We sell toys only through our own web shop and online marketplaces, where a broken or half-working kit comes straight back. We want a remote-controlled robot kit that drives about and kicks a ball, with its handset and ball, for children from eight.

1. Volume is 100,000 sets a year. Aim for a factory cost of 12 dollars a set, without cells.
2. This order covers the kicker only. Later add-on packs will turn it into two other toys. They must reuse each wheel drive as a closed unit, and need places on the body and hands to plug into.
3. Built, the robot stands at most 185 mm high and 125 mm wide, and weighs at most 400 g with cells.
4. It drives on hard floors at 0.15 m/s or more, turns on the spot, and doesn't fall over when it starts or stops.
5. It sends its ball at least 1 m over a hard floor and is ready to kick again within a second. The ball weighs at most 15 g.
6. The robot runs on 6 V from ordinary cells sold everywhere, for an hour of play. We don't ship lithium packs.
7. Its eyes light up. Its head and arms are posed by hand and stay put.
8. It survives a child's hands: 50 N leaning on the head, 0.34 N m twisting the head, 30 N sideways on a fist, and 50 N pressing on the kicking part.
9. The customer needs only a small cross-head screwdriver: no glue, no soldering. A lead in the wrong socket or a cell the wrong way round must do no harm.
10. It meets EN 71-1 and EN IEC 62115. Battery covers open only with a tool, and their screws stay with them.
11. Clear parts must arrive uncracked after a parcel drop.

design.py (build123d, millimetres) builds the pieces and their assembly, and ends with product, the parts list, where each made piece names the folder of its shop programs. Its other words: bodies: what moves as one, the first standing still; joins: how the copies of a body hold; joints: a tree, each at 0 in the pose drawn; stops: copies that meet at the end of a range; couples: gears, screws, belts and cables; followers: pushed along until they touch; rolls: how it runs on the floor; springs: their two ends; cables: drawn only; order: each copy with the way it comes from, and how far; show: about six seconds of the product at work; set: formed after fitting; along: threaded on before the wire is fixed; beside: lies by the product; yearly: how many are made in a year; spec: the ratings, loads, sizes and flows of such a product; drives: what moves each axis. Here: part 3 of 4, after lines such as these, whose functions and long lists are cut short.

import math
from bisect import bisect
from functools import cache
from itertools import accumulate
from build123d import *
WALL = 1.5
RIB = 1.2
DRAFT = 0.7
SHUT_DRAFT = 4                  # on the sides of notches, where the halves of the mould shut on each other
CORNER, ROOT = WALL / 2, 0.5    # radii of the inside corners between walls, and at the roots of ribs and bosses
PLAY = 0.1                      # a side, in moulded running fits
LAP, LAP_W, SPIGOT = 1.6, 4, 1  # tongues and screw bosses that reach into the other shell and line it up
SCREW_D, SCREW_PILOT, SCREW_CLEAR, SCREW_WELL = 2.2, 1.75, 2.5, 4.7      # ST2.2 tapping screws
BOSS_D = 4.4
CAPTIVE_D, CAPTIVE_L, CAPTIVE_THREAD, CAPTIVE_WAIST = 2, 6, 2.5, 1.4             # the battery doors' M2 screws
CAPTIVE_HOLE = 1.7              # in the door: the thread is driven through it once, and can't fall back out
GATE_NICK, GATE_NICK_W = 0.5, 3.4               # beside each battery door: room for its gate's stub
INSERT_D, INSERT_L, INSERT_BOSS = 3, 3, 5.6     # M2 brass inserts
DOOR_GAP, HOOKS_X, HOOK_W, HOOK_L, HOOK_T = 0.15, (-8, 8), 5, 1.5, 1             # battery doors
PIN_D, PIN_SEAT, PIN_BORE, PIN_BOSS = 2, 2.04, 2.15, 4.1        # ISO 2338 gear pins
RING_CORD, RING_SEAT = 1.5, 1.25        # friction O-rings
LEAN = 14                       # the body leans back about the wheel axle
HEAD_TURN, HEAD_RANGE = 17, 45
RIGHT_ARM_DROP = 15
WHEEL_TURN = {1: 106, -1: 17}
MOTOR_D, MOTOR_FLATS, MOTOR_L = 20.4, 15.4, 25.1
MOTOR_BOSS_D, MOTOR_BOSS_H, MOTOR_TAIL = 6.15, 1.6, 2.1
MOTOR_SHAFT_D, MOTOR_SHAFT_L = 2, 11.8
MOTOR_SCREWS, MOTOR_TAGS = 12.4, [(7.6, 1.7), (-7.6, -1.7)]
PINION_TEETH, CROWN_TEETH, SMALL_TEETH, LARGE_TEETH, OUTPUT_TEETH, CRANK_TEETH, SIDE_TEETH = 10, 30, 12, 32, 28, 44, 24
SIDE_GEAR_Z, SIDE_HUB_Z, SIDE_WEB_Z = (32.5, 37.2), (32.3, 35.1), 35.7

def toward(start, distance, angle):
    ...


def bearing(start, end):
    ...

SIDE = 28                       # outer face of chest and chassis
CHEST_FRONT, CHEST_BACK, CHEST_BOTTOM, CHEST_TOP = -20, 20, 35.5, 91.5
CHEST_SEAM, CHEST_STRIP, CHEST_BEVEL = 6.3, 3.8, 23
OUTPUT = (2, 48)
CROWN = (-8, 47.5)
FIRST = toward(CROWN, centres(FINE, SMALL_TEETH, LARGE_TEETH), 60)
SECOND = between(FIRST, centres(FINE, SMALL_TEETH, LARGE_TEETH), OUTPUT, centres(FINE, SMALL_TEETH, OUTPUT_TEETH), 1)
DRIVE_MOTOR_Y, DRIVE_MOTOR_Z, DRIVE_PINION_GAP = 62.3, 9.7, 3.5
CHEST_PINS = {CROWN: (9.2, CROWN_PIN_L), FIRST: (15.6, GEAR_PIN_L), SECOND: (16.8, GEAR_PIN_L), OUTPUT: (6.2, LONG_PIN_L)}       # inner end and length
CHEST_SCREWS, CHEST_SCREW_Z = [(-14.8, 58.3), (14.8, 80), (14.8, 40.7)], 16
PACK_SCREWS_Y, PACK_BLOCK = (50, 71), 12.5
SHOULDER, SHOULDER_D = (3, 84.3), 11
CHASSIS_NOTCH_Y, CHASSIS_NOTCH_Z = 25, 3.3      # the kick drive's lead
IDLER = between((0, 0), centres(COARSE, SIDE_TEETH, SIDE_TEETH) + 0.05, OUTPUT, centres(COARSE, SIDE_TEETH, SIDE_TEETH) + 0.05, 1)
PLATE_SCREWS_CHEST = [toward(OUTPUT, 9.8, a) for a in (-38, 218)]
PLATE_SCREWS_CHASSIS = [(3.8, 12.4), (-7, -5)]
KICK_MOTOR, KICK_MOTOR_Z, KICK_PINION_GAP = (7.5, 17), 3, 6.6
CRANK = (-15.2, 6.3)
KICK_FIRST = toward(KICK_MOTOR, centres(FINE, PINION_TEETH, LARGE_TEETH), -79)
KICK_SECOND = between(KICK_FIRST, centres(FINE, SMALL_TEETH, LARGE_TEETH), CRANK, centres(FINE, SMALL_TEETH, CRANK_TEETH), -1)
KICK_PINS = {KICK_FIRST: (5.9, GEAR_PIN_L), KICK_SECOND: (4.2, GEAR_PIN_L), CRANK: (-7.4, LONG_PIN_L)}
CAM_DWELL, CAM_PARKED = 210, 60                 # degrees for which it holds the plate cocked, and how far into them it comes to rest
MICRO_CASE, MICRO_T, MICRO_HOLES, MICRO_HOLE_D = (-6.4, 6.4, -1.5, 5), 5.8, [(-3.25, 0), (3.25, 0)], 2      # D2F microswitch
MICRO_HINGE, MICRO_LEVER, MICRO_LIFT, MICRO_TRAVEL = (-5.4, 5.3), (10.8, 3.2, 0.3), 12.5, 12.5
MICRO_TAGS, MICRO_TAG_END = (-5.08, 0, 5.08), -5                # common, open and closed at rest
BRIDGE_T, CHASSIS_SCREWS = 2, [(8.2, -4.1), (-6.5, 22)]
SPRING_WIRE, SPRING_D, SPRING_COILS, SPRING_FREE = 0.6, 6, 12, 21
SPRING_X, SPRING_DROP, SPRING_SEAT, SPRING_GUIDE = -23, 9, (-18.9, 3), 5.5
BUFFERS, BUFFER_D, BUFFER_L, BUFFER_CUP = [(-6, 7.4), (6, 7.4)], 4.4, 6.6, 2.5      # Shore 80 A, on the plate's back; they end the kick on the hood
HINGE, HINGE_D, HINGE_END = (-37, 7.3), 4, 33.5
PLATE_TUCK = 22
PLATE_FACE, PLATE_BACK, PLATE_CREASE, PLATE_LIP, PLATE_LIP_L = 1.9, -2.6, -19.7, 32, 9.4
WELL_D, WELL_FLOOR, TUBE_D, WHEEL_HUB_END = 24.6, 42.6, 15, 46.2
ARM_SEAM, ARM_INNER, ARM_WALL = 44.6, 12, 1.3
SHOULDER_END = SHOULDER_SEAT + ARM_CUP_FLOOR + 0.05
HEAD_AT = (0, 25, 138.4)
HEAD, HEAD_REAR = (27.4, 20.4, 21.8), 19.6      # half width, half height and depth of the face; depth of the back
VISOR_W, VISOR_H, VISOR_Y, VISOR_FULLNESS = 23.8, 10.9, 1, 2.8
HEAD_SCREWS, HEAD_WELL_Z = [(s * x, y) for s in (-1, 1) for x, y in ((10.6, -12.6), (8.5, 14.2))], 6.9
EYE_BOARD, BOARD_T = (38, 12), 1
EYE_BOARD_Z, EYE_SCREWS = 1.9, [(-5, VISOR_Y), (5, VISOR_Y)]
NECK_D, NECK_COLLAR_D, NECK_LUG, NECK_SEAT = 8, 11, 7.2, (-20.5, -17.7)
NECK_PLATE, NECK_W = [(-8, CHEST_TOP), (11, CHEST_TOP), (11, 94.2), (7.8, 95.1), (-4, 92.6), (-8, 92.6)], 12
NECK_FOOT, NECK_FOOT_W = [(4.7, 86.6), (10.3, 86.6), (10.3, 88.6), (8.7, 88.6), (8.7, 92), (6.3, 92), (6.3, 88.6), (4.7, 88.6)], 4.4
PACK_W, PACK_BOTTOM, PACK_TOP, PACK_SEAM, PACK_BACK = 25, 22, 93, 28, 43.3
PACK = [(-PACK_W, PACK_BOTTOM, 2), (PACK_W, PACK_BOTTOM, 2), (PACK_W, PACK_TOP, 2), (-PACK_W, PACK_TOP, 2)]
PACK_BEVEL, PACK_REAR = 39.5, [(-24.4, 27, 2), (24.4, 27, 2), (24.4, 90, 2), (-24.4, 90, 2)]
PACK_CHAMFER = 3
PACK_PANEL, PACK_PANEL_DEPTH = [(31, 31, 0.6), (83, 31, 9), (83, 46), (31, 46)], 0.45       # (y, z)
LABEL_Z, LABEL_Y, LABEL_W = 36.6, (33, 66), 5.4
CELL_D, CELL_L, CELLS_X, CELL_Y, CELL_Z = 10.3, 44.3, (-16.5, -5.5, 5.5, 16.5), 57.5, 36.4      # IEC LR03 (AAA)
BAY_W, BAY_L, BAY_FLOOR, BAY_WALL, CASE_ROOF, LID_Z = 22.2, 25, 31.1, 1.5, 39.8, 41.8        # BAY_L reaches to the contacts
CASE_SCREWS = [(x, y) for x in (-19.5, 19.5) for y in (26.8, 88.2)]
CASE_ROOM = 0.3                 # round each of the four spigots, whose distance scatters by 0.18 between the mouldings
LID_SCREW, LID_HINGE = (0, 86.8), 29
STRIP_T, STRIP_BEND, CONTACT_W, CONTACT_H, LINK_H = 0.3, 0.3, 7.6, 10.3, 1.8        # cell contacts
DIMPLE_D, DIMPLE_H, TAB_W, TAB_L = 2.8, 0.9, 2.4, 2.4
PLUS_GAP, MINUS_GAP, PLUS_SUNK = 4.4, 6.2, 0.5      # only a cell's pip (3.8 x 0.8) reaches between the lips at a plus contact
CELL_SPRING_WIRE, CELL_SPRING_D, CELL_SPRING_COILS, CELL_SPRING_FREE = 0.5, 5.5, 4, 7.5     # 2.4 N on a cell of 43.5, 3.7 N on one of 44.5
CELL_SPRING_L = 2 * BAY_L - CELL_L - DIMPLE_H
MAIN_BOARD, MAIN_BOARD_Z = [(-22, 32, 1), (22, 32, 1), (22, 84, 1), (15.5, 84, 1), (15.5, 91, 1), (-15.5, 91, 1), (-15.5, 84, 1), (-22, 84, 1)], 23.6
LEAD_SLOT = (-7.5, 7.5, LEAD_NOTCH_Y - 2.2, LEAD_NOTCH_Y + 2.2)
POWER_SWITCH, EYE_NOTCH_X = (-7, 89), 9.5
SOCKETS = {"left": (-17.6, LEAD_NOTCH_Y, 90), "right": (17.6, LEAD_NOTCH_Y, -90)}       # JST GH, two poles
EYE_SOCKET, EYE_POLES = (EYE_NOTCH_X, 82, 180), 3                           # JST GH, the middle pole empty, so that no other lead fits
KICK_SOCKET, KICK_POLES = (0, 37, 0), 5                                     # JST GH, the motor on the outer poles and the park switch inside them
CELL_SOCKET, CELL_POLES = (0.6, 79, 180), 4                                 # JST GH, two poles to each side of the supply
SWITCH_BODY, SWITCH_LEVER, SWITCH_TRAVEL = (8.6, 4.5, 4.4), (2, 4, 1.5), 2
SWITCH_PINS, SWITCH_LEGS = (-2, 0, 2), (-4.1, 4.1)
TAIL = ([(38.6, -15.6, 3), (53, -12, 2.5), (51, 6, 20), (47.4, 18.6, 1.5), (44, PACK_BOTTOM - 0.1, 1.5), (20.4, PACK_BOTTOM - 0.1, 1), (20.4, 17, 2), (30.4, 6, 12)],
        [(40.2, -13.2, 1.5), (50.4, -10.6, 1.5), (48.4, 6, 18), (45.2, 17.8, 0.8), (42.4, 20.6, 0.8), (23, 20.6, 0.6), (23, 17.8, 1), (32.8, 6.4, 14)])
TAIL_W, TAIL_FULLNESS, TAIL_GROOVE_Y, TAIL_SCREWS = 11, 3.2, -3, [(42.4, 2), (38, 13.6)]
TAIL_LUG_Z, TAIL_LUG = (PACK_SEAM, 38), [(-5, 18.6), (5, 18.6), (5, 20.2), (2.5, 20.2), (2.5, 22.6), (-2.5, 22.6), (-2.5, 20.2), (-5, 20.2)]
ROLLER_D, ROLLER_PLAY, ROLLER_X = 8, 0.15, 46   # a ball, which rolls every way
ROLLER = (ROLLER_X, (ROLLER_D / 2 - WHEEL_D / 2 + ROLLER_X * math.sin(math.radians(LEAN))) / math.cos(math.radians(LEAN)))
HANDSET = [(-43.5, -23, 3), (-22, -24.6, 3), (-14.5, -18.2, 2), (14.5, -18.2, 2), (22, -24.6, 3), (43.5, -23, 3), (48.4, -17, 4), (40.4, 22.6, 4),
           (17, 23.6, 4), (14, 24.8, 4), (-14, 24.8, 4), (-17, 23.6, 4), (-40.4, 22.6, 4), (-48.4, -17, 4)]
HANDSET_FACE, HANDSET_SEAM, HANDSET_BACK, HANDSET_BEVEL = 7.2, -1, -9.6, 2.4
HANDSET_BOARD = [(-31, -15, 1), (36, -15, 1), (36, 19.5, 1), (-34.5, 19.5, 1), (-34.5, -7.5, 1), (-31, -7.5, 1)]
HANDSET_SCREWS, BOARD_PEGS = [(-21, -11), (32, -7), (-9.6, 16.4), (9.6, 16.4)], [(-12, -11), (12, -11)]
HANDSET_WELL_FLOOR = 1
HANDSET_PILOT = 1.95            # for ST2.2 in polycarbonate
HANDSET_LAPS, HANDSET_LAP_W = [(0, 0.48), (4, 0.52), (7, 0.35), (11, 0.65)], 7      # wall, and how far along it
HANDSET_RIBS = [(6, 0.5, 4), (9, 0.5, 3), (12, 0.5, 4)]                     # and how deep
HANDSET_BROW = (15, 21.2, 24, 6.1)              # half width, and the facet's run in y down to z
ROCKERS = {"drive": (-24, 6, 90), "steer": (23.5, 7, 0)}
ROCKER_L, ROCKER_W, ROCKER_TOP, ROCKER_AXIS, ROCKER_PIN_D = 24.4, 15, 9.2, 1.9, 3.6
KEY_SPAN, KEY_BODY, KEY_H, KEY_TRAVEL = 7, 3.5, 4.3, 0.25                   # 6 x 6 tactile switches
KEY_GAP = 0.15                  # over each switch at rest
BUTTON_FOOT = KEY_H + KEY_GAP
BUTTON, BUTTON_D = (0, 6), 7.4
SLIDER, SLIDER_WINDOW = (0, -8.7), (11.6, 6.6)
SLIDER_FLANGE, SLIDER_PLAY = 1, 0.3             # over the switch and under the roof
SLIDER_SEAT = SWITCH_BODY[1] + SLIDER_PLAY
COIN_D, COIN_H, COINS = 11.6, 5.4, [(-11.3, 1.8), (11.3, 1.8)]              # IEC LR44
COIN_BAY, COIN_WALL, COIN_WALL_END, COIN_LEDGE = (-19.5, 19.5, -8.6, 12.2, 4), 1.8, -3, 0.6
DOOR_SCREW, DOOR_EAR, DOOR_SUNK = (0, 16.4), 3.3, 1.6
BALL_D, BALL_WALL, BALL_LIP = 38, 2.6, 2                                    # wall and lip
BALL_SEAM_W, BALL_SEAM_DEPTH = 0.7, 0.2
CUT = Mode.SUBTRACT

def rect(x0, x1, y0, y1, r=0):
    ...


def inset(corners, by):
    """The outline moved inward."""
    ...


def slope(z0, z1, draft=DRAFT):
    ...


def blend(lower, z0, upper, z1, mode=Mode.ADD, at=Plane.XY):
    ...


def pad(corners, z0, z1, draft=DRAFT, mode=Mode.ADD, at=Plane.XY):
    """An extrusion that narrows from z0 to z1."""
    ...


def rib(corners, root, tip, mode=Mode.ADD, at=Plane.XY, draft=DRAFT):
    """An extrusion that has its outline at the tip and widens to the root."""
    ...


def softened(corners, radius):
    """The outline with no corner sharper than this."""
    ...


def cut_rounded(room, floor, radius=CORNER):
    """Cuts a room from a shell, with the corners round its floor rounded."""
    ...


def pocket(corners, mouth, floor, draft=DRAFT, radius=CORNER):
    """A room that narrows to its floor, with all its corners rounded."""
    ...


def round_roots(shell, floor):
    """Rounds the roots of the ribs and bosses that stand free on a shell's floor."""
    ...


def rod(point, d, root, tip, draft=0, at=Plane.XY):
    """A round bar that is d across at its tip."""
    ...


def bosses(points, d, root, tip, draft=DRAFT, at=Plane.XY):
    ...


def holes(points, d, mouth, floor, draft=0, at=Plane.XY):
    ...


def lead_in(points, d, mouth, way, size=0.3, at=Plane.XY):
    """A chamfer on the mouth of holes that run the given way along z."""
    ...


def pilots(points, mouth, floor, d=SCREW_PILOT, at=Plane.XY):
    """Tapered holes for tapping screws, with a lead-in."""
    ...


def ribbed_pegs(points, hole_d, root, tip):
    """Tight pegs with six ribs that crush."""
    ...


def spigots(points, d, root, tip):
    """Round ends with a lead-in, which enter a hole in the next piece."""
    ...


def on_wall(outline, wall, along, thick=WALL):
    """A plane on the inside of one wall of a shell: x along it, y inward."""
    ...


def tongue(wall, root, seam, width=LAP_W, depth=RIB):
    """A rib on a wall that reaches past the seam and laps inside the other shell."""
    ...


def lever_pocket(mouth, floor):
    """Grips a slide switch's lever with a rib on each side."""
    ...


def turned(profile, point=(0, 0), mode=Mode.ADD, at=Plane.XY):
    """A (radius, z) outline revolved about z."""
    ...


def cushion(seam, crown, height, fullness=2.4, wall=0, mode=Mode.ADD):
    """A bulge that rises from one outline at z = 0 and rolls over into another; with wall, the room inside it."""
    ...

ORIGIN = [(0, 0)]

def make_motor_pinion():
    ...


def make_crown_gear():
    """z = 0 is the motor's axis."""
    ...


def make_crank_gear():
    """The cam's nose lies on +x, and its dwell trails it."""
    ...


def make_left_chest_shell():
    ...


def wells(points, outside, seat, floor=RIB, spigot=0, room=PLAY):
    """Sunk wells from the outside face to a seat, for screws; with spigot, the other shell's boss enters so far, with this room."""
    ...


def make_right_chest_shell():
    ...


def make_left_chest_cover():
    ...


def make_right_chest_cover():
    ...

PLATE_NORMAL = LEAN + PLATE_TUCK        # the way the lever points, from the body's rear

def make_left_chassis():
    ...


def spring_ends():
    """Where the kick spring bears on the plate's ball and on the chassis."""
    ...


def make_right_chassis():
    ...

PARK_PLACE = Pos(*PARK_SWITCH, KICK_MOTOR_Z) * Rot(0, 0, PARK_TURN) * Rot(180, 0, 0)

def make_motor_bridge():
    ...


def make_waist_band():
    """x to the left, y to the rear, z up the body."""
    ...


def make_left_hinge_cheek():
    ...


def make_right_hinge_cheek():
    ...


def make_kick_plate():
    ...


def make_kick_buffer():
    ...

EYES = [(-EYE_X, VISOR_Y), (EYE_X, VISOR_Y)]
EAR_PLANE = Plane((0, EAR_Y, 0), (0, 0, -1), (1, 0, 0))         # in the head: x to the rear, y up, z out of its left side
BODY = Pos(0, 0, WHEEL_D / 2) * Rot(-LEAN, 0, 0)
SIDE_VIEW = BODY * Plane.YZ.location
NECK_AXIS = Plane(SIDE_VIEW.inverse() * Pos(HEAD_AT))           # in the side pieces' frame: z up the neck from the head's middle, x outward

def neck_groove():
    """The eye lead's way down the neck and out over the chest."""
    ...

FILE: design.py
def make_neck():
    under, collar = -HEAD[1], NECK_SEAT[1] + RING_SEAT        # the friction ring holds the head down on the shoulder
    with BuildPart() as neck:
        turned([(0, under - 4), (6, under - 4), (6, under - 0.1), (NECK_D / 2, under), (NECK_D / 2, collar - 0.04),
                (NECK_COLLAR_D / 2, collar + 0.04), (NECK_COLLAR_D / 2, collar + 1.2), (NECK_COLLAR_D / 2 - 0.4, collar + 1.6), (1, collar + 1.9), (0, collar + 1.9)], at=NECK_AXIS)
        sector = pad([(0, 0), toward((0, 0), 12, HEAD_RANGE), toward((0, 0), 12, 180 - HEAD_RANGE)], collar, collar + 2, 0, Mode.PRIVATE, NECK_AXIS)
        add(rod((0, 0), 2 * NECK_LUG, collar + 0.1, collar + 1.6, at=NECK_AXIS) & sector)       # ends the head's turn
        pad(rect(-10, 15, CHEST_TOP - 5, CHEST_TOP + 0.3), -NECK_W, NECK_W, 0, CUT)
        for s in (1, -1):
            pad(NECK_PLATE, 0, s * NECK_W, 0.5)
            pad(NECK_FOOT, 0, s * NECK_FOOT_W, 0.5)
        add(neck_groove(), mode=CUT)
    return neck.part


# ---------------------------------------------------------------- Battery doors: y from the hooked edge, z out of the outer face
def hooks(door):
    under = -WALL - HOOK_T
    for x in HOOKS_X:
        pad([(-HOOK_L, -WALL - 0.2), (-HOOK_L, under), (0, under), (WALL, -WALL), (-HOOK_L + 0.5, -WALL)], x - HOOK_W / 2, x + HOOK_W / 2, 0, at=Plane(door.location * Plane.YZ.location))


def hook_tips(door):
    """The room over the hooks' lead-ins."""
    return [pad(rect(x - HOOK_W / 2, x + HOOK_W / 2, -HOOK_L, 0), -WALL, -WALL - HOOK_T / 2, 0, Mode.PRIVATE, door) for x in HOOKS_X]


def hook_pockets(door, depth, draft=DRAFT):
    return [rib(rect(x - HOOK_W / 2 - 0.2, x + HOOK_W / 2 + 0.2, -HOOK_L - 0.3, WALL + 0.3), -depth, PLAY - WALL, Mode.PRIVATE, door, draft) for x in HOOKS_X]


def gate_nick(x, y, face, ledge):
    """Widens a door's recess at this point of the door's edge."""
    pad(rect(x - 1, x + GATE_NICK, y - GATE_NICK_W / 2, y + GATE_NICK_W / 2, 0.3), face, ledge, 0, CUT)


def insert_seat(point, head, root):
    """A boss for a captive screw whose head bears at this height; the insert goes in from behind, and is drawn against a shoulder."""
    way = math.copysign(1, root - head)
    end = head + way * CAPTIVE_L
    bosses([point], INSERT_BOSS, root, end)
    holes([point], CAPTIVE_D + 0.4, head, end)
    holes([point], INSERT_D, end, end - way * INSERT_L)
    lead_in([point], INSERT_D, end, -way)


# ---------------------------------------------------------------- Backpack
PACK_FLOOR = CHEST_BACK + WALL
PACK_SCREWS = [(s * CHEST_STRIP, y) for y in PACK_SCREWS_Y for s in (1, -1)]
BOARD_TOP = MAIN_BOARD_Z + BOARD_T
KICK_HOLE = (0, CHASSIS_NOTCH_Y + 0.8)
CELL_ENDS = [(x, end, end == (-1) ** k) for k, x in enumerate(CELLS_X) for end in (1, -1)]      # x, end of the bay, and whether it is the plus
LINKS, END_CONTACTS = [(-11, -1), (11, -1), (0, 1)], [(CELLS_X[0], 1), (CELLS_X[3], 1)]
LID_PLANE = Plane((0, LID_HINGE, PACK_BACK))

def pack_notches():
    x, lever_z = POWER_SWITCH[0], BOARD_TOP + SWITCH_BODY[2] / 2
    return [pad(rect(x - 2.4, x + 2.4, PACK_TOP - 2, PACK_TOP + 1), PACK_SEAM, lever_z - 1.2, 0, Mode.PRIVATE),
            pad(rect(EYE_NOTCH_X - 1.8, EYE_NOTCH_X + 1.8, PACK_TOP - 2, PACK_TOP + 1), PACK_SEAM, lever_z - 1.2, 0, Mode.PRIVATE)]


def pack_tray(outline, knee, floor):
    """Drafted from the seam to the knee, and bevelled from there."""
    edge = inset(outline, slope(PACK_SEAM, knee))
    foot = [(x - math.copysign(0.8 * (knee - floor), x), y + math.copysign(0.8, CELL_Y - y), r) for x, y, r in edge]
    return pad(outline, PACK_SEAM, knee, mode=Mode.PRIVATE) + blend(edge, knee, foot, floor, Mode.PRIVATE)


def make_backpack_base():
    knee = CHEST_BACK + PACK_CHAMFER
    with BuildPart() as base:
        add(pack_tray(PACK, knee, CHEST_BACK))
        cut_rounded(pack_tray(softened(inset(PACK, WALL), 1), knee + 0.55, PACK_FLOOR), PACK_FLOOR)
        bosses(PACK_SCREWS, 5, PACK_FLOOR, MAIN_BOARD_Z)
        for x, y in [(s * 18.5, y) for s in (1, -1) for y in (35, 53, 80)] + [(0, 88.8)]:
            pad(rect(x - 2, x + 2, y - 0.55, y + 0.55, 0.3), PACK_FLOOR, MAIN_BOARD_Z, 0)
        round_roots(base, PACK_FLOOR)
        holes(PACK_SCREWS, SCREW_CLEAR, CHEST_BACK, MAIN_BOARD_Z)
        bosses(CASE_SCREWS, BOSS_D, PACK_FLOOR, PACK_SEAM)
        spigots(CASE_SCREWS, BOSS_D, PACK_SEAM, PACK_SEAM + SPIGOT)
        pilots(CASE_SCREWS, PACK_SEAM + SPIGOT, PACK_FLOOR)
        pad(rect(*LEAD_SLOT, 1.5), CHEST_BACK, PACK_FLOOR, 0, CUT)
        pad(rect(-4.4, 4.4, KICK_HOLE[1] - 1.4, KICK_HOLE[1] + 4, 1), CHEST_BACK, PACK_FLOOR + CORNER, 0, CUT)      # clears the stub of the waist band's gate too
        add(pack_notches(), mode=CUT)
    return base.part


def lid_outline(grow=0):
    top, bottom, ear, heel = CELL_Y + BAY_L + 2.2, CELL_Y - BAY_L - 2.2, 3.2, HOOKS_X[1] + HOOK_W / 2 + 1.5
    half = [(heel, LID_HINGE, 0.5), (heel + 1.3, bottom, 0.5), (BAY_W + 0.6, bottom, 1), (BAY_W + 0.6, top, 1), (ear, top, 0.5), (ear, LID_SCREW[1] + 2.6, 1)]
    return inset(half + [(-x, y, r) for x, y, r in half[::-1]], -grow)


def side_pockets(side, reach=PACK_W + 1):
    """The sunk panel on the case's side, and the label's pocket in it."""
    label = rect(*LABEL_Y, LABEL_Z - LABEL_W / 2, LABEL_Z + LABEL_W / 2, LABEL_W / 2)
    panel, pocket = (pad(outline, side * reach, side * (PACK_W - depth), 0, Mode.PRIVATE, Plane.YZ) for outline, depth in ((PACK_PANEL, PACK_PANEL_DEPTH), (label, 0.8)))
    return panel + pocket


def lid_pockets():
    return hook_pockets(LID_PLANE, PACK_BACK - CASE_ROOF + CORNER)


def bay_end(x, end):
    """On the bay's floor, at a contact's back: y out of the bay."""
    return Plane(Pos(x, CELL_Y + end * (BAY_L + STRIP_T), BAY_FLOOR) * Rot(0, 0, 180 * (end < 0)))


def make_battery_case():
    roof, depth, slot = CASE_ROOF, LID_Z - BAY_FLOOR, STRIP_T + 2 * PLAY
    lips, wall = BAY_L - DIMPLE_H - PLUS_SUNK - slope(BAY_FLOOR, CELL_Z), BAY_L + BAY_WALL
    with BuildPart() as case:
        pad(PACK, PACK_SEAM, PACK_BEVEL)
        blend(inset(PACK, slope(PACK_SEAM, PACK_BEVEL)), PACK_BEVEL, PACK_REAR, PACK_BACK)
        pocket(inset(PACK, WALL), PACK_SEAM, BAY_FLOOR - RIB)
        for end, rim in ((-1, PACK_BOTTOM + WALL), (1, PACK_TOP - WALL)):
            pocket(rect(-PACK_W + 2 * WALL, PACK_W - 2 * WALL, *sorted((CELL_Y + end * (wall - slope(PACK_SEAM, BAY_FLOOR - RIB)), rim))), PACK_SEAM, roof)
        pad(lid_outline(DOOR_GAP), PACK_BACK, LID_Z, 0, CUT)
        gate_nick(max(x for x, *_ in lid_outline()), CELL_Y, PACK_BACK, LID_Z)
        bay = rib(rect(-BAY_W + 0.1, BAY_W - 0.1, CELL_Y - lips, CELL_Y + lips), LID_Z, BAY_FLOOR, Mode.PRIVATE)
        add(bay.fillet(CORNER, bay.edges().filter_by(Axis.Y).group_by(Axis.Z)[0]), mode=CUT)
        for x in (-11, 0, 11):
            rib(rect(x - 0.55, x + 0.55, CELL_Y - 15, CELL_Y + 15), BAY_FLOOR - 0.3, BAY_FLOOR + 2.4)
        for x, y in CASE_SCREWS:        # the wells stand in the corners
            rib(rect(*sorted((x - math.copysign(2.2, x), math.copysign(PACK_W - 1, x))), *sorted((CELL_Y + math.copysign(wall - 0.3, y - CELL_Y), y - math.copysign(3.8, CELL_Y - y)))), roof, PACK_SEAM)
        wells(CASE_SCREWS, roof + 0.7, PACK_SEAM, spigot=SPIGOT, room=CASE_ROOM)
        holes(CASE_SCREWS, SCREW_WELL + 0.3, PACK_BACK + 1, roof + 0.5, DRAFT)
        # Each contact slides down a T-slot, and its tab passes through the floor; a sign in the floor shows the pole
        for x, end, plus in CELL_ENDS:
            at, half, gap = bay_end(x, end), CONTACT_W / 2 + PLAY, (PLUS_GAP if plus else MINUS_GAP) / 2
            rib([(-half, 0), (-half, -slot), (-gap, -slot), (-gap, -3), (gap, -3), (gap, -slot), (half, -slot), (half, 0)], depth, 0, CUT, at)
            pad(rect(-TAB_W / 2 - 0.2, TAB_W / 2 + 0.2, -STRIP_T - STRIP_BEND, 0), 0, -RIB, 0, CUT, at)
            for u, v in ((2, 0.45), (0.45, 2))[:1 + plus]:
                pad(rect(-u, u, -9 - v, -9 + v), 0, -0.25, 0, CUT, at)
        for x, end in LINKS:
            pad(rect(-2, 2, -slot - 0.1, 0.1), depth, CONTACT_H - LINK_H - 0.2, 0, CUT, bay_end(x, end))
        rib(rect(-2, 2, CELL_Y + wall - 0.3, LID_SCREW[1]), roof + 0.5, PACK_BACK - CAPTIVE_L)
        insert_seat(LID_SCREW, PACK_BACK, roof + 0.5)
        add(lid_pockets(), mode=CUT)
        pad(TAIL_LUG, *TAIL_LUG_Z)
        add([side_pockets(s) for s in (1, -1)], mode=CUT)
    return case.part


def make_battery_lid():
    with BuildPart() as lid:
        pad(lid_outline(), LID_Z, PACK_BACK, 2)
        hooks(LID_PLANE)
        holes([LID_SCREW], CAPTIVE_HOLE, LID_Z, PACK_BACK)
        for k in range(4):
            pad(rect(-6, 6, 36 + 2 * k, 37 + 2 * k, 0.4), PACK_BACK, PACK_BACK + 0.4, 10)       # thumb ribs
    return lid.part


def make_switch_knob():
    """z up the lever, from the backpack's top."""
    with BuildPart() as knob:
        pad(rect(-4.4, 4.4, -2.4, 2.4, 1), 0.2, 1.4, 3)
        turned([(0, 1.4), (2.2, 1.4), (2.1, 3.3, 1), (0, 3.3)])
        lever_pocket(0.2, 2.25)
    return knob.part


def tail_notches():
    """The ball's socket, and the slot for the stem of the backpack's lug."""
    return [Pos(*ROLLER) * Solid.make_sphere(ROLLER_D / 2 + ROLLER_PLAY),
            pad(rect(TAIL_LUG_Z[0] - 0.05, TAIL_LUG_Z[1] + 0.05, PACK_BOTTOM - 2.2, PACK_BOTTOM + 1), 0, TAIL_LUG[3][0] + 0.05, 0, Mode.PRIVATE)]


@cache
def tail_half():
    with BuildPart() as tail:
        cushion(*TAIL, TAIL_W, TAIL_FULLNESS)
        cushion(*TAIL, TAIL_W, TAIL_FULLNESS, WALL, CUT)
        band = pad(rect(20, 60, TAIL_GROOVE_Y - 0.55, TAIL_GROOVE_Y + 0.55), TAIL_W + 1, 0, 0.5, Mode.PRIVATE)
        add(band - cushion(*TAIL, TAIL_W, TAIL_FULLNESS, 0.4, Mode.PRIVATE), mode=CUT)
        # The ball runs in a ring, between the two halves' pins
        (x, y), reach = ROLLER, ROLLER_D / 2 + RIB
        ring = rib([(x - reach, y - 2 * reach), (x + 2 * reach, y - 2 * reach), (x + 2 * reach, y + reach), (x - reach, y + reach, reach)], TAIL_W, 0, Mode.PRIVATE)
        ring -= rod(ROLLER, ROLLER_D - 0.3, 0, TAIL_W, DRAFT)
        add([solid & cushion(*TAIL, TAIL_W, TAIL_FULLNESS, WALL / 2, Mode.PRIVATE) for solid in (ring, rod(ROLLER, 2.4, TAIL_W, ROLLER_D / 2 - 0.3, DRAFT))])
        add(tail_notches(), mode=CUT)
    return tail.part


def make_left_tail():
    with BuildPart() as tail:
        add(tail_half())
        bosses(TAIL_SCREWS, BOSS_D, TAIL_W - 1, 0)
        spigots(TAIL_SCREWS, BOSS_D, 0, -SPIGOT)
        pilots(TAIL_SCREWS, -SPIGOT, TAIL_W - 2)
    return tail.part


def make_right_tail():
    with BuildPart() as tail:
        add(tail_half())
        wells(TAIL_SCREWS, TAIL_W, 0, spigot=SPIGOT)
        mirror(about=Plane.XY, mode=Mode.REPLACE)
    return tail.part


# ---------------------------------------------------------------- Cell contacts: x across, y up from the bay's floor, z toward the cell
LINK_LEGS, DIMPLE_Y, TAB_KNEE = CELLS_X[1:3], CELL_Z - BAY_FLOOR, STRIP_BEND - RIB
TAB_FLAT = (STRIP_BEND + STRIP_T / 2) * math.pi / 2 + TAB_L - TAB_KNEE       # its length before it is bent


def contact_outline(legs, tab):
    """A leg with a tab for each cell, and the link between two."""
    corners = []
    for x in legs:
        leg = [(x + u, v) for u, v in ((-CONTACT_W / 2, 0), (-TAB_W / 2, 0), (-TAB_W / 2, -tab), (TAB_W / 2, -tab), (TAB_W / 2, 0), (CONTACT_W / 2, 0))]
        corners += ([(corners[-1][0], CONTACT_H - LINK_H), (leg[0][0], CONTACT_H - LINK_H)] if corners else []) + leg
    return corners + [(corners[-1][0], CONTACT_H, 1), (corners[0][0], CONTACT_H, 1)]


def contact(legs, bent=True):
    """The tabs are bent over under the bay's floor."""
    radius = DIMPLE_D / 2
    with BuildPart() as strip:
        pad(contact_outline(legs, -TAB_KNEE if bent else TAB_FLAT), 0, STRIP_T, 0)
        for x in legs:
            for z, mode in ((STRIP_T, Mode.ADD), (0, CUT)):
                turned([(0, z), (radius + DIMPLE_H, z), (radius, z + DIMPLE_H), (0, z + DIMPLE_H)], (x, DIMPLE_Y), mode)
            if bent:
                with BuildSketch(Plane.YZ.offset(x)):
                    with BuildLine():
                        knee = JernArc((TAB_KNEE, STRIP_T / 2), (-1, 0), STRIP_BEND + STRIP_T / 2, -90)
                        Line(knee @ 1, knee @ 1 + Vector(0, TAB_L))
                    trace(line_width=STRIP_T)
                extrude(amount=TAB_W / 2, both=True)
    return strip.part


def make_link_contact():
    return contact(LINK_LEGS)


def make_end_contact():
    return contact((0,))


def coils(outside, wire, length):
    """The room that a spring's coils take up"""
    with BuildPart() as spring:
        bosses(ORIGIN, outside, 0, length, 0)
        holes(ORIGIN, outside - 2 * wire, 0, length)
    return spring.part


def make_cell_spring():
    return coils(CELL_SPRING_D, CELL_SPRING_WIRE, CELL_SPRING_L)


# ---------------------------------------------------------------- Boards
LED_PITCH = 2.54
LED_LEGS = [(x + s * LED_PITCH / 2, y) for x, y in EYES for s in (1, -1)]
EYE_PADS = [(-1.3, VISOR_Y - 4), (1.3, VISOR_Y - 4)]


def switch_holes(point):
    holes([(point[0] + x, point[1]) for x in SWITCH_PINS], 0.9, 0, BOARD_T)
    holes([(point[0] + x, point[1]) for x in SWITCH_LEGS], 1.5, 0, BOARD_T)


EYE_BOARD_OUTLINE = rect(-EYE_BOARD[0] / 2, EYE_BOARD[0] / 2, VISOR_Y - EYE_BOARD[1] / 2, VISOR_Y + EYE_BOARD[1] / 2, 1)


def make_eye_board():
    with BuildPart() as board:
        pad(EYE_BOARD_OUTLINE, 0, BOARD_T, 0)
        holes(EYE_SCREWS, SCREW_CLEAR, 0, BOARD_T)
        holes(LED_LEGS + EYE_PADS, 0.9, 0, BOARD_T)
    return board.part


def make_main_board():
    with BuildPart() as board:
        pad(MAIN_BOARD, 0, BOARD_T, 0)
        pad(rect(*LEAD_SLOT, 1.5), 0, BOARD_T, 0, CUT)
        holes(PACK_SCREWS, SCREW_CLEAR, 0, BOARD_T)
        switch_holes(POWER_SWITCH)
    return board.part


def make_handset_board():
    with BuildPart() as board:
        pad(HANDSET_BOARD, 0, BOARD_T, 0)
        holes(HANDSET_SCREWS + BOARD_PEGS, SCREW_CLEAR, 0, BOARD_T)
        switch_holes(SLIDER)
    return board.part


# ---------------------------------------------------------------- Handset and ball
ROCKER_PLANES = {name: Plane(Pos(x, y) * Rot(0, 0, turn)) for name, (x, y, turn) in ROCKERS.items()}
ROCKER = rect(-ROCKER_L / 2, ROCKER_L / 2, -ROCKER_W / 2, ROCKER_W / 2, 2)
HANDSET_ROOF = HANDSET_FACE - WALL
SLIDER_OUTLINE = rect(-SLIDER_WINDOW[0] / 2 - 1.4, SLIDER_WINDOW[0] / 2 + 1.4, -SLIDER_WINDOW[1] / 2 - 0.5, SLIDER_WINDOW[1] / 2 + 0.5, 1)
DOOR_PLANE = Plane((0, COIN_BAY[2] - COIN_LEDGE, HANDSET_BACK), (-1, 0, 0), (0, 0, -1))
DOOR_HEAD, DOOR_EAR_TOP = HANDSET_BACK + DOOR_SUNK, HANDSET_BACK + DOOR_SUNK + RIB


def handset_shell(face):
    way = math.copysign(1, face)
    bevel = face - way * HANDSET_BEVEL
    edge = inset(HANDSET, slope(HANDSET_SEAM, bevel))
    pad(HANDSET, HANDSET_SEAM, bevel)
    blend(edge, bevel, inset(edge, HANDSET_BEVEL - 0.6), face)
    pad(inset(HANDSET, WALL), HANDSET_SEAM, bevel - way * 0.5, mode=CUT)
    blend(inset(HANDSET, WALL + slope(HANDSET_SEAM, bevel - way * 0.5)), bevel - way * 0.5, inset(HANDSET, WALL + 1.1), face - way * WALL, CUT)


def make_handset_top():
    width, height = SLIDER_WINDOW
    with BuildPart() as top:
        handset_shell(HANDSET_FACE)
        half, start, end, low = HANDSET_BROW
        blend(rect(-half, half, start, end + 2), HANDSET_FACE, rect(2 - half, half - 2, end, end + 2), low, CUT)
        add([tongue(on_wall(HANDSET, wall, along), HANDSET_ROOF + 0.3, HANDSET_SEAM, HANDSET_LAP_W) for wall, along in HANDSET_LAPS])
        add([tongue(on_wall(HANDSET, wall, along), HANDSET_ROOF + 0.3, HANDSET_SEAM, RIB, depth) for wall, along, depth in HANDSET_RIBS])
        bosses(HANDSET_SCREWS, BOSS_D, HANDSET_ROOF + 0.3, 0)
        bosses(BOARD_PEGS, 3.2, HANDSET_ROOF + 0.3, 0)
        ribbed_pegs(BOARD_PEGS, SCREW_CLEAR, 0, -BOARD_T - 0.9)         # hold the board until the screws clamp it
        pilots(HANDSET_SCREWS, 0, HANDSET_ROOF, HANDSET_PILOT)
        for plane in ROCKER_PLANES.values():
            pad(inset(ROCKER, -0.5), HANDSET_ROOF, HANDSET_FACE, 0, CUT, plane)
            for s in (1, -1):       # saddles hold the rocker's pins down on the board
                y0, y1 = sorted((s * (ROCKER_W / 2 + 0.55), s * (ROCKER_W / 2 + 1.9)))
                rib(rect(-3.1, 3.1, y0, y1), HANDSET_ROOF + 0.3, 0, at=plane)
                radius = ROCKER_PIN_D / 2 + PLAY
                pad([(-radius, -1), (radius, -1), (radius, ROCKER_AXIS + radius, radius), (-radius, ROCKER_AXIS + radius, radius)], -y1 - 0.3, -y0 + 0.3, 0, CUT, Plane(plane.location * Plane.XZ.location))
        holes([BUTTON], BUTTON_D + 0.4, HANDSET_ROOF, HANDSET_FACE)
        pad(rect(SLIDER[0] - width / 2, SLIDER[0] + width / 2, SLIDER[1] - height / 2, SLIDER[1] + height / 2, 1.5), HANDSET_ROOF, HANDSET_FACE, 0, CUT)
        room = [(x + math.copysign(SWITCH_TRAVEL / 2, x), y, r) for x, y, r in inset(SLIDER_OUTLINE, -SLIDER_PLAY)]
        pad(room, HANDSET_ROOF, SLIDER_SEAT + SLIDER_FLANGE + SLIDER_PLAY, 0, CUT, Plane(Pos(*SLIDER)))
    return top.part


def door_ear(grow=0):
    return inset(rect(-DOOR_EAR, DOOR_EAR, COIN_BAY[3] + 0.2, DOOR_SCREW[1] + DOOR_EAR, 1), -grow)


def door_pockets():
    return hook_pockets(DOOR_PLANE, COIN_WALL_END - HANDSET_BACK, SHUT_DRAFT)


def make_handset_bottom():
    bay = rect(*COIN_BAY)
    with BuildPart() as bottom:
        handset_shell(HANDSET_BACK)
        for wall, along in HANDSET_LAPS[:2]:
            pad(rect(-HANDSET_LAP_W / 2, HANDSET_LAP_W / 2, -3, 0.45 - WALL), HANDSET_SEAM, HANDSET_BACK, -DRAFT, CUT, on_wall(HANDSET, wall, along))
        for x, y, _ in ROCKERS.values():        # bear the board under the thumbs
            rib(rect(x - 4, x + 4, y - 0.5, y + 0.5), HANDSET_BACK + 1, -BOARD_T)
        # The cells' bay, walled off from the rest of the board
        rib(inset(bay, -COIN_WALL), HANDSET_BACK + 1, COIN_WALL_END)
        rib(door_ear(DOOR_GAP + RIB), HANDSET_BACK + 1, DOOR_EAR_TOP + RIB)
        rib(rect(-2, 2, COIN_BAY[3], DOOR_SCREW[1]), HANDSET_BACK + 1, COIN_WALL_END)
        insert_seat(DOOR_SCREW, DOOR_HEAD, DOOR_EAR_TOP)
        wells(HANDSET_SCREWS, HANDSET_BACK, -BOARD_T, HANDSET_WELL_FLOOR)
        rib(bay, HANDSET_BACK, -BOARD_T, CUT)
        pad(inset(bay, -COIN_LEDGE - DOOR_GAP), HANDSET_BACK, HANDSET_BACK + WALL, 0, CUT)
        gate_nick(COIN_BAY[1] + COIN_LEDGE, (COIN_BAY[2] + COIN_BAY[3]) / 2, HANDSET_BACK, HANDSET_BACK + WALL)
        pad(door_ear(DOOR_GAP), HANDSET_BACK, DOOR_EAR_TOP, 0, CUT)
        add(door_pockets(), mode=CUT)
    return bottom.part


def make_handset_door():
    inside, (x, y) = HANDSET_BACK + WALL, COINS[1]
    with BuildPart() as door:
        pad(inset(rect(*COIN_BAY), -COIN_LEDGE), inside, HANDSET_BACK, 2)
        for face in (HANDSET_BACK, DOOR_EAR_TOP):
            pad(door_ear(), inside, face, 2)
        hooks(DOOR_PLANE)
        rib(rect(COIN_D / 2 - x + 0.3, x - COIN_D / 2 - 0.3, y - 0.55, y + 0.55), inside, COIN_WALL_END)       # keeps the cells in their clips
        holes([DOOR_SCREW], 2 * CAPTIVE_D + 0.4, HANDSET_BACK, DOOR_HEAD)
        holes([DOOR_SCREW], CAPTIVE_HOLE, DOOR_HEAD, DOOR_EAR_TOP)
    return door.part


def make_rocker():
    with BuildPart() as rocker:
        pad(ROCKER, ROCKER_AXIS, ROCKER_TOP - 0.5)
        pad(inset(ROCKER, slope(ROCKER_AXIS, ROCKER_TOP - 0.5)), ROCKER_TOP - 0.5, ROCKER_TOP, 40)
        pocket(inset(ROCKER, RIB), ROCKER_AXIS, ROCKER_TOP - WALL, radius=RIB / 2)
        bosses([(-KEY_SPAN, 0), (KEY_SPAN, 0)], 2, ROCKER_TOP - 1, KEY_H + KEY_GAP)
        pad(rect(-0.6, 0.6, -4.2, 4.2, 0.4), ROCKER_TOP, ROCKER_TOP + 0.5, 10)
        for s in (1, -1):
            pad([(s * 4.4, -3), (s * 9, 0), (s * 4.4, 3)], ROCKER_TOP, ROCKER_TOP - 0.35, 0, CUT)
            bosses([(0, ROCKER_AXIS)], ROCKER_PIN_D, s * (ROCKER_W / 2 - RIB), s * (ROCKER_W / 2 + 1.9), 0, Plane.XZ)
    return rocker.part


def make_kick_button():
    radius = BUTTON_D / 2
    with BuildPart() as button:
        turned([(0, BUTTON_FOOT), (1, BUTTON_FOOT), (1.05, 7.6), (radius - 1.25, 7.6), (radius - 1.2, BUTTON_FOOT), (radius + 1, BUTTON_FOOT), (radius + 1, HANDSET_ROOF), (radius, HANDSET_ROOF), (radius - 0.05, 9, 0.6), (0, 9)])
    return button.part


def make_slider():
    """About the switch's lever."""
    width, height = SLIDER_WINDOW
    with BuildPart() as slider:
        pad(SLIDER_OUTLINE, SLIDER_SEAT, SLIDER_SEAT + SLIDER_FLANGE, 0)
        pad(rect(-width / 2 + 1.4, width / 2 - 1.4, -height / 2 + SLIDER_PLAY, height / 2 - SLIDER_PLAY, 1.3), SLIDER_SEAT, HANDSET_FACE + 0.4)
        pad(rect(-width / 2 + 1.5, -1.4, -height / 2 + 0.4, height / 2 - 0.4, 1), HANDSET_FACE + 0.4, HANDSET_FACE + 1.4, 5)
        lever_pocket(SLIDER_SEAT, SWITCH_BODY[1] + 2.02)
    return slider.part


def dome(radius, mode=Mode.ADD):
    """Half a sphere with a small flat at its pole."""
    rim, middle, pole = (Vector(radius * math.cos(t), 0, radius * math.sin(t)) for t in map(math.radians, (0, 45, 87)))
    line = Wire.make_polygon([pole, (0, 0, pole.Z), (0, 0, 0), rim], close=False)
    return revolve(Face(Wire([Edge.make_three_point_arc(rim, middle, pole), *line.edges()])), Axis.Z, mode=mode)


def ball_half():
    """A football: sunk pentagons, and seams from corner to corner."""
    radius, tilt = BALL_D / 2, math.degrees(math.atan(2))
    corner, seam = radius * math.tan(math.radians(20)), radius * math.tan(math.radians(12.5))
    ring = [Rot(0, 0, 18 + 72 * k) * Rot(0, tilt, 0) for k in range(5)]
    dome(radius)
    for place in (Rot(0, 0, 18 + 180), *ring):
        blend(*(part for z in (0.8, 1) for part in ([toward((0, 0), z * corner, 180 + 72 * k) for k in range(5)], z * radius)), CUT, Plane(place))
    for place in [turn * Rot(0, 0, spin) for turn in ring for spin in (180, 108)]:        # none across the parting
        pad(rect(-seam, seam, -BALL_SEAM_W / 2, BALL_SEAM_W / 2), radius - 2, radius + 1, 0, CUT, Plane(place * Rot(0, tilt / 2, 0)))
    dome(radius - BALL_SEAM_DEPTH)
    dome(radius - BALL_WALL, CUT)


def make_ball_top():
    lip = (BALL_D - BALL_WALL) / 2
    with BuildPart() as half:
        ball_half()
        holes(ORIGIN, 2 * lip, 0, BALL_LIP + 0.1)
    return half.part


def make_ball_bottom():
    lip, inner = (BALL_D - BALL_WALL - PLAY) / 2, BALL_D / 2 - BALL_WALL
    with BuildPart() as half:
        ball_half()
        turned([(inner, 0), (inner, -BALL_LIP), (lip - 0.2, -BALL_LIP), (lip, -BALL_LIP + 0.4), (lip, 0)])
    return half.part


# ---------------------------------------------------------------- Bought parts: their outsides only
def make_motor_can():
    with BuildPart() as can:
        bosses(ORIGIN, MOTOR_D, 0, -MOTOR_L, 0)
        pad(rect(-MOTOR_D, MOTOR_D, -MOTOR_FLATS / 2, MOTOR_FLATS / 2), 0, -MOTOR_L, 0, Mode.INTERSECT)
        bosses(ORIGIN, MOTOR_BOSS_D, MOTOR_BOSS_H, -MOTOR_L - MOTOR_TAIL, 0)
        for x, y in MOTOR_TAGS:
            pad(rect(x - 0.15, x + 0.15, y - 0.9, y + 0.9), -MOTOR_L, -MOTOR_L - MOTOR_TAIL, 0)
        holes(ORIGIN, MOTOR_SHAFT_D + 0.04, MOTOR_BOSS_H, -MOTOR_L)
        holes([(s * MOTOR_SCREWS / 2, 0) for s in (1, -1)], 2, 0, -3)
    return can.part


def make_motor_shaft():
    with BuildPart() as shaft:
        turned([(0, -MOTOR_L + 0.05), (MOTOR_SHAFT_D / 2, -MOTOR_L + 0.05), (MOTOR_SHAFT_D / 2, MOTOR_SHAFT_L - 0.2), (MOTOR_SHAFT_D / 2 - 0.2, MOTOR_SHAFT_L), (0, MOTOR_SHAFT_L)])
    return shaft.part


def make_pin(length):
    r = PIN_D / 2
    with BuildPart() as pin:
        turned([(0, 0), (r - 0.2, 0), (r, 0.2), (r, length - 0.2), (r - 0.2, length), (0, length)])
    return pin.part


def make_screw(d, length, head_d, head_h, point, washer=0):
    """Pan head with a cross recess."""
    under = [(washer / 2, 0), (washer / 2, 0.5), (head_d / 2, 0.5)] if washer else [(head_d / 2, 0)]
    with BuildPart() as screw:
        turned([(0, -length), (max(d / 2 - point * 0.51, 0.2), -length), (d / 2, point - length), (d / 2, 0), *under, (head_d / 2, head_h * 0.58), (head_d / 3, head_h), (0, head_h)])
        for turn in (0, 90):
            pad(rect(-1.1, 1.1, -0.25, 0.25), head_h, head_h - 1, 0, CUT, Plane(Rot(0, 0, turn)))
    return screw.part


def make_captive_screw():
    with BuildPart() as screw:
        add(make_screw(CAPTIVE_D, CAPTIVE_L, 2 * CAPTIVE_D, 1.6, 0.24))
        turned(rect(CAPTIVE_WAIST / 2, CAPTIVE_D, CAPTIVE_THREAD - CAPTIVE_L, 0), mode=CUT)
    return screw.part


def make_insert():
    with BuildPart() as insert:
        turned(rect(CAPTIVE_D / 2, INSERT_D / 2, -INSERT_L, 0))
    return insert.part


def make_tail_roller():
    with BuildPart() as ball:
        Sphere(ROLLER_D / 2)
    return ball.part


def make_park_switch():
    with BuildPart() as case:
        pad(rect(*MICRO_CASE, 0.4), 0, MICRO_T, 0)
        holes(MICRO_HOLES, MICRO_HOLE_D, 0, MICRO_T)
        holes([MICRO_HINGE], 1.3, (MICRO_T - MICRO_LEVER[1]) / 2 - PLAY, (MICRO_T + MICRO_LEVER[1]) / 2 + PLAY)
        for x in MICRO_TAGS:
            pad(rect(x - 0.25, x + 0.25, MICRO_TAG_END, MICRO_CASE[2]), MICRO_T / 2 - 0.6, MICRO_T / 2 + 0.6, 0)
    return case.part


def make_park_lever():
    """About its hinge."""
    reach, width, thick = MICRO_LEVER
    with BuildPart() as lever:
        bosses(ORIGIN, 1.2, -width / 2, width / 2, 0)
        pad(rect(0, reach, -thick / 2, thick / 2), -width / 2, width / 2, 0)
    return lever.part


def make_o_ring(bore):
    with BuildPart() as ring:
        Torus((bore + RING_CORD) / 2, RING_CORD / 2)
    return ring.part


def make_cell():
    r = CELL_D / 2
    with BuildPart() as cell:
        turned([(0, 0), (r - 0.4, 0), (r, 0.5), (r, CELL_L - 1.7), (r - 0.4, CELL_L - 1.2), (1.85, CELL_L - 1.2), (1.85, CELL_L), (0, CELL_L)])
    return cell.part


def make_coin_cell():
    with BuildPart() as cell:
        turned([(0, 0), (4.4, 0), (4.4, 0.4), (COIN_D / 2, 0.4, 0.4), (COIN_D / 2, COIN_H, 0.4), (0, COIN_H)])
    return cell.part


def make_coin_clip():
    r, top = COIN_D / 2 + 0.05, COIN_H
    half = [(r, top), (r, 0), (r + 3.4, 0), (r + 3.4, 0.25), (r + 0.25, 0.25), (r + 0.25, top + 0.25)]
    with BuildPart() as clip:
        pad(half + [(-y, z) for y, z in half[::-1]], -1.7, 1.7, 0, at=Plane.YZ)
        pad(rect(-r - 0.25, 4, -4.5, 4.5), top, top + 0.25, 0)
        pad(rect(-r - 0.25, -r, -2, 2), top, 1, 0)
    return clip.part


def make_led():
    with BuildPart() as led:
        turned([(0, 0), (2.9, 0), (2.9, 1), (2.5, 1), (2.5, 8.6, 2.4), (0, 8.6)])
        bosses([(s * LED_PITCH / 2, 0) for s in (1, -1)], 0.6, 0, -2.2, 0)
    return led.part


def lever_plane(upright):
    """At the middle of a slide switch's body, z along its lever."""
    return Plane.XY.offset(SWITCH_BODY[1] / 2) if upright else Plane((0, 0, SWITCH_BODY[2] / 2), (1, 0, 0), (0, 1, 0))


def make_switch_body(upright):
    length, height, width = SWITCH_BODY
    run = (SWITCH_LEVER[0] + SWITCH_TRAVEL) / 2
    with BuildPart() as body:
        pad(rect(-length / 2, length / 2, -width / 2, width / 2), -height / 2, height / 2, 0, at=lever_plane(upright))
        pad(rect(-run, run, -SWITCH_LEVER[2] / 2 - 0.05, SWITCH_LEVER[2] / 2 + 0.05), height / 2 - 1, height / 2, 0, CUT, lever_plane(upright))
        bosses([(x, 0) for x in SWITCH_PINS], 0.6, 0, -2.2, 0)
        for x in SWITCH_LEGS:
            pad(rect(x - 0.15, x + 0.15, -0.55, 0.55), 0, -2.2, 0)
    return body.part


def make_switch_lever(upright):
    x, reach, y = SWITCH_LEVER
    with BuildPart() as lever:
        pad(rect(-x / 2, x / 2, -y / 2, y / 2), SWITCH_BODY[1] / 2 - 0.95, SWITCH_BODY[1] / 2 + (2 if upright else reach), 0, at=lever_plane(upright))
    return lever.part

def make_key_body():
    with BuildPart() as body:
        pad(rect(-3, 3, -3, 3), 0, KEY_BODY, 0)
        for y in (-2.25, 2.25):
            pad(rect(-4.4, 4.4, y - 0.35, y + 0.35), 0, 0.3, 0)
        holes(ORIGIN, 3.6, KEY_BODY, 2.7 - KEY_TRAVEL)
    return body.part


def make_key_button():
    with BuildPart() as button:
        bosses(ORIGIN, 3.5, 2.7, KEY_H, 0)
    return button.part


PLUG_END, PLUG_Z, PLUG_PITCH = -5, 2, 1.25


def plug_body(half, mode=Mode.ADD):
    pad(rect(-half, half, PLUG_END, 0.8), 0.6, 3.2, 0, mode)
    pad(rect(-0.8, 0.8, PLUG_END + 0.6, 0.8), 3.2, 3.8, 0, mode)      # latch, which keys it


def make_socket(poles=2):
    half = (poles - 1) * PLUG_PITCH / 2
    with BuildPart() as socket:
        pad(rect(-half - 2.25, half + 2.25, -2.45, 1.6), 0, 4.25, 0)
        plug_body(half + 1.23, CUT)
    return socket.part


def make_plug(poles=2):
    with BuildPart() as plug:
        plug_body((poles - 1) * PLUG_PITCH / 2 + 1.25)
    return plug.part


# ---------------------------------------------------------------- Places
HANDS = (1, -1)
HAND_NAMES = {1: "left", -1: "right"}
HEAD_VIEW = Pos(HEAD_AT) * Rot(0, 0, HEAD_TURN) * Rot(90, 0, 0)
PACK_VIEW = BODY * Plane((0, 0, 0), (-1, 0, 0), (0, 1, 0)).location
HANDSET_VIEW = Pos(-168.5, 17, 24.4) * Rot(0, 0, 68) * Rot(90, 0, 0)
BALL_AT = Pos(-62, 72, BALL_D / 2)
FLIP = Rot(180, 0, 0)


def side(hand, point=(0, 0), z=0, turn=0, inward=False):
    """A round piece on one side of the body, z outward unless inward."""
    return SIDE_VIEW * Pos(*point, hand * z) * Rot(0, 0, turn) * Rot(180 * ((hand < 0) != inward), 0, 0)


def spot(place, *point):
    return [round(v, 3) for v in (place * Pos(*point)).position]


def way(place, *direction):
    return [round(v, 5) for v in (place * Pos(*direction)).position - place.position]


def meshing(turn, a, teeth_a, b, teeth_b):
    """How the gear at b stands when the one at a has a tooth at turn."""
    line = bearing(a, b)
    return line + 180 + 180 / teeth_b - (turn - line) * teeth_a / teeth_b


def drive_turns(hand):
    wheel = WHEEL_TURN[hand] + LEAN
    idler = meshing(wheel, (0, 0), SIDE_TEETH, IDLER, SIDE_TEETH)
    output = meshing(idler, IDLER, SIDE_TEETH, OUTPUT, SIDE_TEETH)
    second = meshing(output, OUTPUT, OUTPUT_TEETH, SECOND, SMALL_TEETH)
    first = meshing(second, SECOND, LARGE_TEETH, FIRST, SMALL_TEETH)
    crown = meshing(first, FIRST, LARGE_TEETH, CROWN, SMALL_TEETH)
    pinion = hand * (90 + 180 / PINION_TEETH + (crown - 90) * CROWN_TEETH / PINION_TEETH)
    return dict(wheel=wheel, idler=idler, output=output, second=second, first=first, crown=crown, pinion=pinion)


TURNS = {hand: drive_turns(hand) for hand in HANDS}
CRANK_TURN = PLATE_NORMAL + 90 - CAM_PARKED
KICK_SECOND_TURN = meshing(CRANK_TURN, CRANK, CRANK_TEETH, KICK_SECOND, SMALL_TEETH)
KICK_FIRST_TURN = meshing(KICK_SECOND_TURN, KICK_SECOND, LARGE_TEETH, KICK_FIRST, SMALL_TEETH)
KICK_PINION_TURN = meshing(KICK_FIRST_TURN, KICK_FIRST, LARGE_TEETH, KICK_MOTOR, PINION_TEETH)

DRIVE_MOTORS = {hand: SIDE_VIEW * Pos(CROWN[0], DRIVE_MOTOR_Y, hand * DRIVE_MOTOR_Z) * Rot(90, 0, 0) for hand in HANDS}
KICK_MOTOR_AT = side(1, KICK_MOTOR, KICK_MOTOR_Z)
MOTORS = [*DRIVE_MOTORS.values(), KICK_MOTOR_AT]
PINIONS = [*(DRIVE_MOTORS[hand] * Pos(0, 0, DRIVE_PINION_GAP) * Rot(0, 0, TURNS[hand]["pinion"]) for hand in HANDS), KICK_MOTOR_AT * Pos(0, 0, KICK_PINION_GAP) * Rot(0, 0, KICK_PINION_TURN)]
WHEELS = {hand: side(hand, turn=TURNS[hand]["wheel"]) for hand in HANDS}
ARMS = {hand: SIDE_VIEW * Pos(*SHOULDER, hand * ARM_SEAM) * Rot(0, 0, LEAN + RIGHT_ARM_DROP * (hand < 0)) for hand in HANDS}
EARS = {hand: HEAD_VIEW * EAR_PLANE.location * Rot(180 * (hand < 0), 0, 0) for hand in HANDS}
PLATE_AT = Pos(spot(SIDE_VIEW, *HINGE, 0)) * Rot(90 + PLATE_TUCK, 0, 0)
BUFFERS_AT = [PLATE_AT * Pos(*point, PLATE_FACE - WALL) * FLIP for point in BUFFERS]
PARK_AT = SIDE_VIEW * PARK_PLACE
PARK_LEVER_AT = PARK_AT * Pos(*MICRO_HINGE, MICRO_T / 2) * Rot(0, 0, MICRO_LIFT)
SPRING_L = math.dist(*spring_ends())
SPRING_AT = SIDE_VIEW * Pos(*spring_ends()[0], SPRING_X) * Rot(0, 0, bearing(*spring_ends())) * Rot(0, 90, 0)
CONTACTS_AT = [PACK_VIEW * bay_end(x, end).location * Rot(90, 0, 0) for x, end in LINKS + END_CONTACTS]
CELL_SPRINGS_AT = [PACK_VIEW * bay_end(x, end).location * Rot(90, 0, 0) * Pos(0, DIMPLE_Y, STRIP_T) for x, end, plus in CELL_ENDS if not plus]
CELLS_AT = [spring * Pos(0, 0, CELL_SPRING_L) for spring in CELL_SPRINGS_AT]
SOCKETS_AT = {name: PACK_VIEW * Pos(x, y, BOARD_TOP) * Rot(0, 0, turn) for name, (x, y, turn) in SOCKETS.items()}
EYE_SOCKET_AT, CELL_SOCKET_AT, KICK_SOCKET_AT = (PACK_VIEW * Pos(x, y, BOARD_TOP) * Rot(0, 0, turn) for x, y, turn in (EYE_SOCKET, CELL_SOCKET, KICK_SOCKET))
POWER_AT = PACK_VIEW * Pos(*POWER_SWITCH, BOARD_TOP)
SLIDER_AT = HANDSET_VIEW * Pos(*SLIDER)
THROWN = Pos(-SWITCH_TRAVEL / 2, 0, 0)
KEYS = [plane.location * Pos(s * KEY_SPAN, 0, 0) for plane in ROCKER_PLANES.values() for s in (1, -1)] + [Pos(*BUTTON)]
COINS_AT = [HANDSET_VIEW * Pos(x, y, -BOARD_T) * Rot(0, 0, 180 * (x > 0)) * FLIP for x, y in COINS]
CAPTIVES_AT = [PACK_VIEW * Pos(*LID_SCREW, PACK_BACK), HANDSET_VIEW * Pos(*DOOR_SCREW, DOOR_HEAD) * FLIP]

SHORT_SCREWS = {
    "left plate": [side(1, p, SIDE + WALL) for p in PLATE_SCREWS_CHEST + PLATE_SCREWS_CHASSIS],
    "right plate": [side(-1, p, SIDE + WALL) for p in PLATE_SCREWS_CHEST + PLATE_SCREWS_CHASSIS],
    "cheek": [side(hand, CRANK, SIDE + WALL) for hand in HANDS],
    "case": [PACK_VIEW * Pos(*p, PACK_SEAM + SPIGOT + RIB) for p in CASE_SCREWS],
    "tail": [side(-1, p, SPIGOT + RIB) for p in TAIL_SCREWS],
    "eyes": [HEAD_VIEW * Pos(*p, EYE_BOARD_Z) * FLIP for p in EYE_SCREWS],
    "handset": [HANDSET_VIEW * Pos(*p, -BOARD_T - HANDSET_WELL_FLOOR) * FLIP for p in HANDSET_SCREWS]}
LONG_SCREWS = {
    "left chest": [side(1, p, CHEST_SCREW_Z - RIB, inward=True) for p in CHEST_SCREWS],
    "right chest": [side(-1, p, CHEST_SCREW_Z - RIB, inward=True) for p in CHEST_SCREWS],
    "chassis": [side(1, p, KICK_MOTOR_Z - RIB, inward=True) for p in CHASSIS_SCREWS],
    "pack": [PACK_VIEW * Pos(*p, BOARD_TOP) for p in PACK_SCREWS],
    "head": [HEAD_VIEW * Pos(*p, HEAD_WELL_Z) * FLIP for p in HEAD_SCREWS]}
HUB_SCREWS = {
    "output": [side(hand, OUTPUT, SIDE_HUB_Z[1]) for hand in HANDS],
    "idler": [side(hand, IDLER, SIDE_HUB_Z[1] + PLAY) for hand in HANDS],
    "wheel": [side(hand, z=WHEEL_HUB_END) for hand in HANDS],
    "shoulder": [side(hand, SHOULDER, SHOULDER_END) for hand in HANDS]}


def make_kick_spring():
    return coils(SPRING_D, SPRING_WIRE, SPRING_L)


def each(piece, places):
    return [place * piece for place in places]


def pins(length):
    return [side(hand, point, z) for hand, table in ((1, CHEST_PINS), (-1, CHEST_PINS), (1, KICK_PINS)) for point, (z, size) in table.items() if size == length]


def everywhere(table):
    return [place for places in table.values() for place in places]


if __name__ == "__main__":
    assembly = Compound(children=[
        SIDE_VIEW * make_left_chassis(),  # Left chassis-1
        SIDE_VIEW * make_right_chassis(),  # Right chassis-1
        SIDE_VIEW * make_motor_bridge(),  # Motor bridge-1
        SIDE_VIEW * make_left_hinge_cheek(),  # Left hinge cheek-1
        SIDE_VIEW * make_right_hinge_cheek(),  # Right hinge cheek-1
        PLATE_AT * make_kick_plate(),  # Kick plate-1
        SPRING_AT * make_kick_spring(),  # Kick spring-1
        *each(make_kick_buffer(), BUFFERS_AT),  # Kick buffer
        PARK_AT * make_park_switch(),  # Park switch-1
        PARK_LEVER_AT * make_park_lever(),  # Park switch lever-1
        side(1, CRANK, turn=CRANK_TURN) * make_crank_gear(),  # Crank gear-1
        BODY * make_waist_band(),  # Waist band-1
        SIDE_VIEW * make_left_chest_shell(),  # Left chest shell-1
        SIDE_VIEW * make_right_chest_shell(),  # Right chest shell-1
        SIDE_VIEW * make_left_chest_cover(),  # Left chest cover-1
        SIDE_VIEW * make_right_chest_cover(),  # Right chest cover-1
        *each(make_motor_can(), MOTORS),  # Motor
        *each(make_motor_shaft(), MOTORS),  # Motor shaft
        *each(make_motor_pinion(), PINIONS),  # Motor pinion
        *each(make_crown_gear(), [side(hand, CROWN, DRIVE_MOTOR_Z, TURNS[hand]["crown"]) for hand in HANDS]),  # Crown gear
